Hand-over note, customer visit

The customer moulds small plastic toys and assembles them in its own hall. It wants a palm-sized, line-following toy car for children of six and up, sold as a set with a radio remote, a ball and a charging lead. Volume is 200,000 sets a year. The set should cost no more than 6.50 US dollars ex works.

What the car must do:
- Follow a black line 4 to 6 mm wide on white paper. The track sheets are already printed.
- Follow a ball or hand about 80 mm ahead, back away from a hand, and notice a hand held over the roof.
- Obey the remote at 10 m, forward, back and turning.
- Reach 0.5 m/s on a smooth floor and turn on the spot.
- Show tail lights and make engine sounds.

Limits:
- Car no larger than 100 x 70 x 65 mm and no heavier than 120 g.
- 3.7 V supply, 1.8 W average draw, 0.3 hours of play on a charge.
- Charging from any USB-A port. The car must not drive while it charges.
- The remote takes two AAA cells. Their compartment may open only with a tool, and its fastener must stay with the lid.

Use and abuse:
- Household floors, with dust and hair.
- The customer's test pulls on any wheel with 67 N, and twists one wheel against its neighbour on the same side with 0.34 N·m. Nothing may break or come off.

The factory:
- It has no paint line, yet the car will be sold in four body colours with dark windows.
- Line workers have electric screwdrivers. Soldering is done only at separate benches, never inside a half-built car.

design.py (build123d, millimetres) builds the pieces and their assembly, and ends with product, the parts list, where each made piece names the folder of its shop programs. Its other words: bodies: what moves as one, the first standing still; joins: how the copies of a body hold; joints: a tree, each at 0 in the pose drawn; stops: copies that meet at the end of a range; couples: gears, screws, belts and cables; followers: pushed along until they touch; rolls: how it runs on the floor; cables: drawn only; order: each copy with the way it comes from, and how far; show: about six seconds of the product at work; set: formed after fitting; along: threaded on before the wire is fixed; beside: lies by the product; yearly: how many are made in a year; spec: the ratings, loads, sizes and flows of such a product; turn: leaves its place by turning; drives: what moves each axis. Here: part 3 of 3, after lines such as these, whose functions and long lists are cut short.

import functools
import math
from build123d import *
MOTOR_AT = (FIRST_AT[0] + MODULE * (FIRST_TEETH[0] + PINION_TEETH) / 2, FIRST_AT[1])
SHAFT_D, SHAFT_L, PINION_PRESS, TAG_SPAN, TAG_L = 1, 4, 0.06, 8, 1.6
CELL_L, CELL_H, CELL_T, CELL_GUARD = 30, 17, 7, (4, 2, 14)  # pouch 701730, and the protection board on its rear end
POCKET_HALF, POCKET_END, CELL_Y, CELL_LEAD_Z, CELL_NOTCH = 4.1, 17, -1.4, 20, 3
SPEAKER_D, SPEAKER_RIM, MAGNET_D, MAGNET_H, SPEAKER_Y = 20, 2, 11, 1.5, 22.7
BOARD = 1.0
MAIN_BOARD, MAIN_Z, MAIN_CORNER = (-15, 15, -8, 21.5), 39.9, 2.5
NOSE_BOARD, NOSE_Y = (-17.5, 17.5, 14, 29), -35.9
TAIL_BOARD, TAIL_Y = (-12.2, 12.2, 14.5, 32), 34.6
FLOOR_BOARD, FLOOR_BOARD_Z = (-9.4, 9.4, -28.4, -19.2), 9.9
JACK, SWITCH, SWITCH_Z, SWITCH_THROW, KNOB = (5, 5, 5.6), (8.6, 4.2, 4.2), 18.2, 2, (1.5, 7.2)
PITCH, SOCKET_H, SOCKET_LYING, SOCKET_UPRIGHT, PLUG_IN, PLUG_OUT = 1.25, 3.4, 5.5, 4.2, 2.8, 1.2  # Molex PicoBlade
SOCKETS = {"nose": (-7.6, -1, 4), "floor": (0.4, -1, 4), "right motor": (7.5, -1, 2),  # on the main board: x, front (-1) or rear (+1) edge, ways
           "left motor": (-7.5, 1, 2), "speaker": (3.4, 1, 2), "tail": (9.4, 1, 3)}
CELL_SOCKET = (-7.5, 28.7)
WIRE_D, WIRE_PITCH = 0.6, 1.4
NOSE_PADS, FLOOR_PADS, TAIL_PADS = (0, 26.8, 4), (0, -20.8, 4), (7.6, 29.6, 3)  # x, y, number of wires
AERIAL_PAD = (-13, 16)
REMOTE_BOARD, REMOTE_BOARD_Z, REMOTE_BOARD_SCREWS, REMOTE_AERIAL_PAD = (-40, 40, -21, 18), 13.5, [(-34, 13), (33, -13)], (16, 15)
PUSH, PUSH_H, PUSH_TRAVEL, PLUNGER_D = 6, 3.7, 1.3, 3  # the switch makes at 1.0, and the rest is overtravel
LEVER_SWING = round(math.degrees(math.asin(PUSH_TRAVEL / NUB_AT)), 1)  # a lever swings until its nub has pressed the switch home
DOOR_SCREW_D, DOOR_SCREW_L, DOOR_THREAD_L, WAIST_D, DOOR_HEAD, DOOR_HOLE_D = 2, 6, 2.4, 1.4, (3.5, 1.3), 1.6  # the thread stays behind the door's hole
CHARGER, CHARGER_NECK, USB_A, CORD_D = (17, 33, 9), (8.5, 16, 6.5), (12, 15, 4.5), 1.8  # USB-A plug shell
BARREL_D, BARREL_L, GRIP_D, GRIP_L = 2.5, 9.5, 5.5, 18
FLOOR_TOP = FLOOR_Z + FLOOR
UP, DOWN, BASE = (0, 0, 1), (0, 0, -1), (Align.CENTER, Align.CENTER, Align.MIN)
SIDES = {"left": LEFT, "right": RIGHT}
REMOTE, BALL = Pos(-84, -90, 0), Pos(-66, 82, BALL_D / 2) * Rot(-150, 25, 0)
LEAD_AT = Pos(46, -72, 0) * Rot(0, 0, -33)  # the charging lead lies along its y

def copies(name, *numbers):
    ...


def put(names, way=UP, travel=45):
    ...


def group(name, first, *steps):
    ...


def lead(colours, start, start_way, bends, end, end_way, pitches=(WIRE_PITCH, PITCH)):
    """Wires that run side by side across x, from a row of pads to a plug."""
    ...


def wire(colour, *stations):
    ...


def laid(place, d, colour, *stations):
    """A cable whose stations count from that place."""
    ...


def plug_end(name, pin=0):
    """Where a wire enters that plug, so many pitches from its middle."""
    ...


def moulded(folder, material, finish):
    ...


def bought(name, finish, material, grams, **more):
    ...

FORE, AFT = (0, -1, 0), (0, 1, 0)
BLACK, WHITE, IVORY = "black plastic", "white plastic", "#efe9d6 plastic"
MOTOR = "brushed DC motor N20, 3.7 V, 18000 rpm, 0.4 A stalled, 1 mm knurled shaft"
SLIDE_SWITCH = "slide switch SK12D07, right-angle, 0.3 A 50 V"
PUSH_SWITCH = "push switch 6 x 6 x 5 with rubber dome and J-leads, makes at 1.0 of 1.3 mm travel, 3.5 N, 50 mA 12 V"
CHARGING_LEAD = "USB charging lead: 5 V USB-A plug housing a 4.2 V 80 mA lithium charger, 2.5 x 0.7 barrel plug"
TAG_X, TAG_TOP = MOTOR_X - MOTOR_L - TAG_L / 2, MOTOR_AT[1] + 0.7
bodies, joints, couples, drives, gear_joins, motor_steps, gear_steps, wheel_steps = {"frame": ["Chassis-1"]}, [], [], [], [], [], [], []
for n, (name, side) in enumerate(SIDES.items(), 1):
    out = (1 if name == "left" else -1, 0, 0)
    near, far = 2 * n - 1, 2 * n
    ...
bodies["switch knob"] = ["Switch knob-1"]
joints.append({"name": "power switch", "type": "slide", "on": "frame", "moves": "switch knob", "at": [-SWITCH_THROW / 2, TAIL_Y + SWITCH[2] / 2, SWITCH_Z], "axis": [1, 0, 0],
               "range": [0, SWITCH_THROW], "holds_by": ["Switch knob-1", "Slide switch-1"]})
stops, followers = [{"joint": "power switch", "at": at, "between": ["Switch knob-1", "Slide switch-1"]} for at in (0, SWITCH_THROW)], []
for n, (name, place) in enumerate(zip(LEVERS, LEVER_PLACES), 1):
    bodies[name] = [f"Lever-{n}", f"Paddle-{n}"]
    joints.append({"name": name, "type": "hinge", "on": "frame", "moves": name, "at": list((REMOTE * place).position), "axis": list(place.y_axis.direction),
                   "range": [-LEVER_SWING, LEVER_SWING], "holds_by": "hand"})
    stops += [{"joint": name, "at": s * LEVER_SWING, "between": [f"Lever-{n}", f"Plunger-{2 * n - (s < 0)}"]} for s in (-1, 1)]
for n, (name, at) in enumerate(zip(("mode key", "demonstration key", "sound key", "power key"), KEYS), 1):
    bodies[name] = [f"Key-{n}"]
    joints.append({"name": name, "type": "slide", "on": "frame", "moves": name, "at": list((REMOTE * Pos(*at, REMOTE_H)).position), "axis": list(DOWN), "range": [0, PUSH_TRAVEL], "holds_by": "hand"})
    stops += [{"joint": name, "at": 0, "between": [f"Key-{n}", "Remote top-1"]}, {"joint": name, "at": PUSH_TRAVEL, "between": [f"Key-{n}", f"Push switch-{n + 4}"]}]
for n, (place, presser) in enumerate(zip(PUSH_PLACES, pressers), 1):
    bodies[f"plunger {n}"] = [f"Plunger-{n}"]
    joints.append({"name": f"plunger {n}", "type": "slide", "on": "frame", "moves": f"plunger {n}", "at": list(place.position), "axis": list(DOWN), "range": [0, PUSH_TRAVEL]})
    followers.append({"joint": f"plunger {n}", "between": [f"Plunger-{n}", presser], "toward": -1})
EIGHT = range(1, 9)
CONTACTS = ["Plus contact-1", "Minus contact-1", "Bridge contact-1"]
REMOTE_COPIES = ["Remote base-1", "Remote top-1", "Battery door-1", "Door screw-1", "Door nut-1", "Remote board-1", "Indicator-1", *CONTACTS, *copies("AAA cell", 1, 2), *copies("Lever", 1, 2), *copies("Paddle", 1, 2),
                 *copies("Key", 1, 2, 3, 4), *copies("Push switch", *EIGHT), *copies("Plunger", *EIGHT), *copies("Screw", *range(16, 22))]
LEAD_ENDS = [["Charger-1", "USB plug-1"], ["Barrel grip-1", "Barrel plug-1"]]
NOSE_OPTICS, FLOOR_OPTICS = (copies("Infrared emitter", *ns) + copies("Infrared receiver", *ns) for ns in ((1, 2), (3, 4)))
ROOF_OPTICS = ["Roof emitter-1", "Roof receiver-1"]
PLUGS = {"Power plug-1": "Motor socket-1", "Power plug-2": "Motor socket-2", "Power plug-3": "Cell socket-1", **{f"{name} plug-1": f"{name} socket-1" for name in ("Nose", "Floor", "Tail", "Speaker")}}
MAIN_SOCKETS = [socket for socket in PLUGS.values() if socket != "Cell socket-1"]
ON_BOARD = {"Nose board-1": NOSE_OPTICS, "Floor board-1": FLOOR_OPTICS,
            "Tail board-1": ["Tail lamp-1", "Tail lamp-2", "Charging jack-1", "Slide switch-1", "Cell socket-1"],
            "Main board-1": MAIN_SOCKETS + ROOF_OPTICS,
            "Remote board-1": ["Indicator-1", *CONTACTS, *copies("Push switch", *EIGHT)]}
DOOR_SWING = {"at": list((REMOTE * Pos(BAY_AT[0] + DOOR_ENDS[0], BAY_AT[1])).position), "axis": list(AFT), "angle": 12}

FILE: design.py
# Rails
#   CELL  3.7 V, 300 mAh, 10 C: cell lead, tail board. The charger (4.2 V, 80 mA) is in the USB lead. The jack is in circuit only while the slide switch is off,
#         so the car cannot run as it charges, and resettable fuse F1 (0.2 A) limits what can be drawn from it.
#   VSW   3.7 V, 0.46 A running, under 1 A with both motors stalled and the speaker on: transistor Q1 (4 A) on the tail board, tail lead, main board.
#         The slide switch works its gate, and so cuts the drives.
#   +3V0  3.0 V, 0.1 A: regulator U3 on the main board, for controller U1, radio U2 and the optics.
#   Remote  3 V, 30 mA: two AAA cells, by the contacts' tabs, for its controller, radio, indicator and eight switches.
# Loads
#   left and right motor: twin bridge U5 (0.7 A each, with its own dead time and thermal cut-out), by the two motor leads; braking shorts the motor.
#         A shunt limits each to 0.39 A; U1 reads it, and stops a motor that has been stalled for a second.
#   five emitters: pulsed by Q1 of the main board, by the nose lead and the floor lead; the roof's stands on the main board
#   five receivers: analogue inputs of U1, likewise
#   two tail lamps: an output of U1, by the tail lead
#   speaker: between the two outputs of sound chip U4, by the speaker lead
cables = [
    *lead(("red", "black", "yellow", "blue"), (NOSE_PADS[0], NOSE_Y, NOSE_PADS[1]), AFT,
          [((-0.8, -31.5, 33), (-0.2, 0.2, 1)), ((-6, -26, 38.4), (-0.6, 1, 0.15)), ((SOCKETS["nose"][0], -15, 39), (0, 1, 0.3))], plug_end("nose"), AFT),
    *lead(("red", "black", "green", "white"), (*FLOOR_PADS[:2], FLOOR_BOARD_Z + BOARD), UP,
          [((0.8, -26.5, 26), UP), ((0.8, -26.8, 35.5), UP), ((0.4, -23, 38.8), AFT), ((SOCKETS["floor"][0], -15, 39.6), (0, 1, 0.4))], plug_end("floor"), AFT),
    *lead(("yellow", "black", "red"), (TAIL_PADS[0], TAIL_Y - BOARD, TAIL_PADS[1]), FORE, [((8.4, 28, 35), UP), ((SOCKETS["tail"][0], 26.6, 39.5), (0, -0.3, 1))], plug_end("tail"), FORE),
    *(wire(colour, ((-s * PITCH / 2, CELL_Y + CELL_L / 2 + CELL_GUARD[1], CELL_LEAD_Z), AFT), ((-s * PITCH / 2, POCKET_END + 1.5, CELL_LEAD_Z + 0.3), AFT),
           ((-4, 21 - s * 0.5, 22.5), (-1, 0, 0.6)), ((CELL_SOCKET[0] - s * PITCH / 2, 23.5, 27.2), (0, 1, 0.9)), (plug_end("cell", -s / 2), AFT))
      for s, colour in ((1, "red"), (-1, "black"))),
    *(wire(colour, ((s * 2.5, SPEAKER_Y + SPEAKER_RIM + 0.4, FLOOR_TOP + SPEAKER_D / 2 - 7.5), AFT), ((s * 1.5 + 1, 29.5, 14), UP), ((SOCKETS["speaker"][0] + s * PITCH / 2, 28, 33), UP),
           ((SOCKETS["speaker"][0] + s * PITCH / 2, 26.6, 39.5), (0, -0.3, 1)), (plug_end("speaker", -s / 2), FORE))
      for s, colour in ((-1, "white"), (1, "blue"))),
    wire("red", ((-TAG_X, -MOTOR_AT[0] + TAG_SPAN / 2, TAG_TOP), UP), ((6.6, -13.2, 38.5), UP), (plug_end("right motor", -0.5), AFT)),
    wire("blue", ((-TAG_X, -MOTOR_AT[0] - TAG_SPAN / 2, TAG_TOP), UP), ((8, -16.5, 38), (0, 1, 0.6)), (plug_end("right motor", 0.5), AFT)),
    wire("red", ((TAG_X, MOTOR_AT[0] - TAG_SPAN / 2, TAG_TOP), UP), ((-8.2, 19, 36.2), AFT), ((-8.2, 26, 39.4), UP), (plug_end("left motor", 0.5), FORE)),
    wire("blue", ((TAG_X, MOTOR_AT[0] + TAG_SPAN / 2, TAG_TOP), UP), ((-6.8, 26, 39.2), UP), (plug_end("left motor", -0.5), FORE)),
    wire("white", ((*AERIAL_PAD, MAIN_Z + BOARD), UP), ((-13, 12, 44.1), FORE), ((-13, -1, 44.8), FORE), ((-9, -4.5, 46.3), (1, 0, 0)), ((0, -4.5, 47), (1, 0, 0))),  # quarter-wave aerial, open at its end
    laid(REMOTE, WIRE_D, "white", ((*REMOTE_AERIAL_PAD, REMOTE_BOARD_Z + BOARD), UP), ((12, 16, 19.5), (-1, 0, 0)), ((-10, 19, 20.5), (-1, 0, 0))),  # the remote's aerial, likewise
    laid(LEAD_AT, CORD_D, "black", ((0, CHARGER[1] + CHARGER_NECK[1], CHARGER[2] / 2), AFT), ((0, 72, 1), AFT), ((8, 118, 1), AFT), ((0, 128, 1), (-1, 0, 0)), ((-8, 118, 1), FORE),
         ((0, 96, 3.2), (0.3, -1, 0)), ((8, 72, 1), FORE), ((1, 64, 4.5), (-1, 0, 0)), ((-7, 72, 1), AFT), ((0, 96, 5.4), (0.2, 1, 0)), ((1.5, 124, 3.4), AFT), ((0, 138, GRIP_D / 2), AFT)),
]

product = {
    "name": "Line-following toy car",
    "yearly": 200000,
    "pieces": {
        "Shell": moulded("shell", "ABS", "#b4e80a plastic"),
        "Glazing": moulded("glazing", "ABS", BLACK),
        "Grille": moulded("grille", "ABS", BLACK),
        "Tail bezel": moulded("tail_bezel", "ABS", BLACK),
        "Chassis": moulded("chassis", "ABS", BLACK),
        "Deck": moulded("deck", "ABS", BLACK),
        "Gear cover": moulded("gear_cover", "ABS", BLACK),
        "Wheel": moulded("wheel", "ABS", WHITE),
        "Tyre": moulded("tyre", "TPE", "black rubber"),
        "Axle gear": moulded("axle_gear", "acetal (POM)", WHITE),
        "Idler": moulded("idler", "PA6", IVORY),
        "Second gear": moulded("second_gear", "acetal (POM)", WHITE),
        "First gear": moulded("first_gear", "PA6", IVORY),
        "Pinion": moulded("pinion", "acetal (POM)", WHITE),
        **{name: moulded(name.lower().replace(" ", "_"), "ABS", WHITE) for name in ("Remote top", "Battery door", "Lever", "Paddle", "Key")},
        "Remote base": {**moulded("remote_base", "ABS", WHITE), "set": True},
        "Ball": moulded("ball", "HDPE", "#e8d000 plastic"),
        **{f"{name} board": {"folder": f"{name.lower()}_board", "material": "FR4", "finish": "green plastic"} for name in ("Main", "Nose", "Tail", "Floor", "Remote")},
        "Screw": {"bought": "TAPPING 1.7x5"},
        "Board screw": {"bought": "TAPPING 1.4x4"},
        "Wheel screw": {"bought": "TAPPING 2x6"},
        "Door screw": bought("captive screw M2 x 6, cross recess, waisted to 1.4", "nickel", "steel", 0.2,
                             threads=[{"male": True, "d": DOOR_SCREW_D, "pitch": 0.4, "from": [0, 0, DOOR_THREAD_L - DOOR_SCREW_L], "to": [0, 0, -DOOR_SCREW_L]}]),
        "Door nut": {"bought": "ISO4032 M2"},
        "Gear pin": bought("gear pin 1.5 x 10, one end knurled to 1.6", "steel", "steel", 0.14),
        "Motor": bought(MOTOR, "zinc steel", "steel", 5.1),
        "Motor shaft": bought(MOTOR, "steel", "steel", 0.12),
        "Motor capacitor": bought("ceramic capacitor 100 nF 50 V, leaded", "#c8782a plastic", "ceramic", 0.03),
        "Cell": bought("lithium polymer cell 701730, 3.7 V 300 mAh 10 C, with protection board that cuts off by voltage, current and its own thermistor", "aluminium", "aluminium", 7.5),
        "Cell cushion": bought("foam tape 30 x 7 x 2", "grey foam", "foam", 0.05),
        "Foam pad": bought("foam tape 20 x 12 x 1", "grey foam", "foam", 0.03),
        "Speaker": bought("speaker 20 mm, 32 ohm 0.25 W", "zinc steel", "steel", 1.8),
        "Infrared emitter": bought("infrared LED 3 mm, 940 nm, 1.3 V 0.03 W", "#30343c plastic", "epoxy", 0.1),
        "Infrared receiver": bought("phototransistor 3 mm with daylight filter", BLACK, "epoxy", 0.1),
        "Roof emitter": bought("infrared LED 3 mm with long legs, 940 nm, 1.3 V 0.03 W", "#30343c plastic", "epoxy", 0.12),
        "Roof receiver": bought("phototransistor 3 mm with long legs and daylight filter", BLACK, "epoxy", 0.12),
        "Lens spacer": bought("nylon spacer 4 x 7 with two holes", BLACK, "PA6", 0.09),
        "Tail lamp": bought("LED 3 mm red, 2 V 0.01 W", "red plastic", "epoxy", 0.1),
        "Charging jack": bought("DC jack 2.5 x 0.7, upright, 1 A", BLACK, "PA6", 0.4),
        "Slide switch": bought(SLIDE_SWITCH, "zinc steel", "steel", 0.4),
        "Switch knob": bought(SLIDE_SWITCH, BLACK, "acetal (POM)", 0.05),
        "Push switch": bought(PUSH_SWITCH, BLACK, "PA6", 0.15),
        "Plunger": bought(PUSH_SWITCH, "grey plastic", "PA6", 0.03),
        "Indicator": bought("LED 3 mm red, 2 V 0.01 W", "#6a0a1c plastic", "epoxy", 0.1),
        "AAA cell": {"bought": "CELL AAA"},
        **{f"{name} contact": bought(f"AAA battery contact, {kind}, nickel-plated", "nickel", "spring steel", grams, flexible="spring" in kind)
           for name, kind, grams in (("Plus", "plate with solder tab", 0.3), ("Minus", "7 mm spring with solder tab", 0.4), ("Bridge", "plate and 7 mm spring with solder tab", 0.7))},
        "Charger": bought(CHARGING_LEAD, BLACK, "ABS", 5),
        "USB plug": bought(CHARGING_LEAD, "nickel", "steel", 1.5),
        "Barrel grip": bought(CHARGING_LEAD, BLACK, "PVC", 0.5),
        "Barrel plug": bought(CHARGING_LEAD, "nickel", "brass", 0.3),
        # where two leads side by side have as many ways, one plug and its socket are black
        **{f"{name} socket": bought(f"PicoBlade 1.25 mm connector header, {ways} pins, {kind}, {colour}, 1 A 125 V", f"{colour} plastic", "PA6", 0.05 * ways)
           for name, ways, kind, colour in (("Motor", 2, "right-angle", "white"), ("Nose", 4, "right-angle", "white"), ("Floor", 4, "right-angle", "black"), ("Tail", 3, "right-angle", "white"),
                                            ("Speaker", 2, "right-angle", "black"), ("Cell", 2, "upright", "white"))},
        **{f"{name} plug": bought(f"PicoBlade 1.25 mm connector plug, {ways} ways, crimped, {colour}, 1 A 125 V", f"{colour} plastic", "PA6", 0.04 * ways)
           for name, ways, colour in (("Power", 2, "white"), ("Nose", 4, "white"), ("Floor", 4, "black"), ("Tail", 3, "white"), ("Speaker", 2, "black"))},
    },
    "bodies": bodies,
    "joins": [
        *gear_joins,
        ["Glazing-1", "Shell-1", "glue"], ["Grille-1", "Shell-1", "glue"], ["Tail bezel-1", "Shell-1", "glue"], ["Foam pad-1", "Cell-1", "glue"], ["Foam pad-2", "Cell-1", "glue"],
        ["Cell cushion-1", "Cell-1", "glue"], ["Paddle-1", "Lever-1", "glue"], ["Paddle-2", "Lever-2", "glue"], ["Remote base-1", "Door nut-1", "stake"],
        *([part, board, "solder"] for board, parts in ON_BOARD.items() for part in parts),
        *([plug, socket, "press"] for plug, socket in PLUGS.items())],  # the plugs hold by their friction locks and pull out again
    "joints": joints,
    "couples": couples,
    "stops": stops,
    "followers": followers,
    "beside": [*REMOTE_COPIES, "Ball-1", *LEAD_ENDS[0], *LEAD_ENDS[1]],
    "drives": drives,
    "rolls": {"along": list(FORE), "wheels": [[f"{side} {end} wheel", bodies[f"{side} {end} wheel"][2]] for side in SIDES for end in ("front", "rear")]},
    "cables": cables,

    "order": [
        {"put": ["Chassis-1"]},
        group("cell", "Cell-1", put("Foam pad-1", (-1, 0, 0), 5), put("Foam pad-2", (1, 0, 0), 5), put("Cell cushion-1", UP, 5)), put("@cell"),
        group("floor sensors", "Floor board-1", put(FLOOR_OPTICS, DOWN, 8)), put("@floor sensors"), put("Screw-11"),
        put("Speaker-1"),
        group("nose sensors", "Nose board-1", put(NOSE_OPTICS, FORE, 8)), put("@nose sensors"),
        group("tail", "Tail board-1", put(copies("Tail lamp", 1, 2), AFT, 8), put("Charging jack-1", AFT, 8), put(["Slide switch-1", "Switch knob-1"], AFT, 8),
              put("Cell socket-1", FORE, 8)), put("@tail"), put("Power plug-3", FORE, 6),
        *motor_steps,
        put("Deck-1"), put(copies("Screw", 9, 10)),
        *gear_steps,
        group("controller", "Main board-1", put(MAIN_SOCKETS, UP, 8), put(copies("Lens spacer", 1, 2), UP, 8), put(ROOF_OPTICS, UP, 15)), put("@controller"), put(copies("Board screw", 1, 2)),
        put(["Power plug-2", "Nose plug-1", "Floor plug-1"], FORE, 6), put(["Power plug-1", "Speaker plug-1", "Tail plug-1"], AFT, 6),
        group("body", "Shell-1", put("Glazing-1", DOWN), {"put": ["Grille-1"], "path": [[0, 5, 0], [0, 0, -25]]}, {"put": ["Tail bezel-1"], "path": [[0, -4.5, 0], [0, 0, -25]]}),
        put("@body", UP, 55), put(copies("Screw", 12, 13, 14, 15), DOWN, 35),
        *wheel_steps,
        group("remote circuit", "Remote board-1", put("Indicator-1", UP, 8), *(put([f"Push switch-{n}", f"Plunger-{n}"], UP, 8) for n in EIGHT)),
        group("remote face", "Remote top-1", put(copies("Key", 1, 2, 3, 4), DOWN, 20), put(copies("Lever", 1, 2), DOWN, 30), put(copies("Paddle", 1, 2), UP, 10)),
        group("remote", "Remote base-1", put("Door nut-1", UP, 10), put("@remote circuit", UP, 15), put(copies("Screw", 20, 21), UP, 10), put(CONTACTS, DOWN, 20), put("@remote face", UP, 20),
              put(copies("Screw", 16, 17, 18, 19), DOWN, 20), put(copies("AAA cell", 1, 2), DOWN, 20),
              {"put": ["Battery door-1"], "turn": DOOR_SWING, "path": [[2.6, 0, -0.55], [0, 0, -10]]}, put("Door screw-1", DOWN, 10)),
        put("@remote"), put("Ball-1"), *(put(end) for end in LEAD_ENDS)],
    "show": [
        {"move": {"power switch": SWITCH_THROW}, "seconds": 0.5},
        {"move": {"power key": PUSH_TRAVEL}, "seconds": 0.3},
        {"move": {"power key": 0}, "light": True, "seconds": 0.3},
        {"move": {"throttle": LEVER_SWING}, "seconds": 0.3},
        {"move": {"roll": 120}, "seconds": 1.7},
        {"move": {"throttle": -LEVER_SWING}, "seconds": 0.4},
        {"move": {"roll": 0, "steering": LEVER_SWING}, "seconds": 1.7},
        {"move": {"throttle": 0, "steering": -LEVER_SWING}, "seconds": 0.5},
        {"move": {"steering": 0}, "seconds": 0.3}],
    "spec": {"size": [90, 60, 55], "grams": 100, "volts": 3.7, "watts": 1.8, "run_hours": 0.3},
}
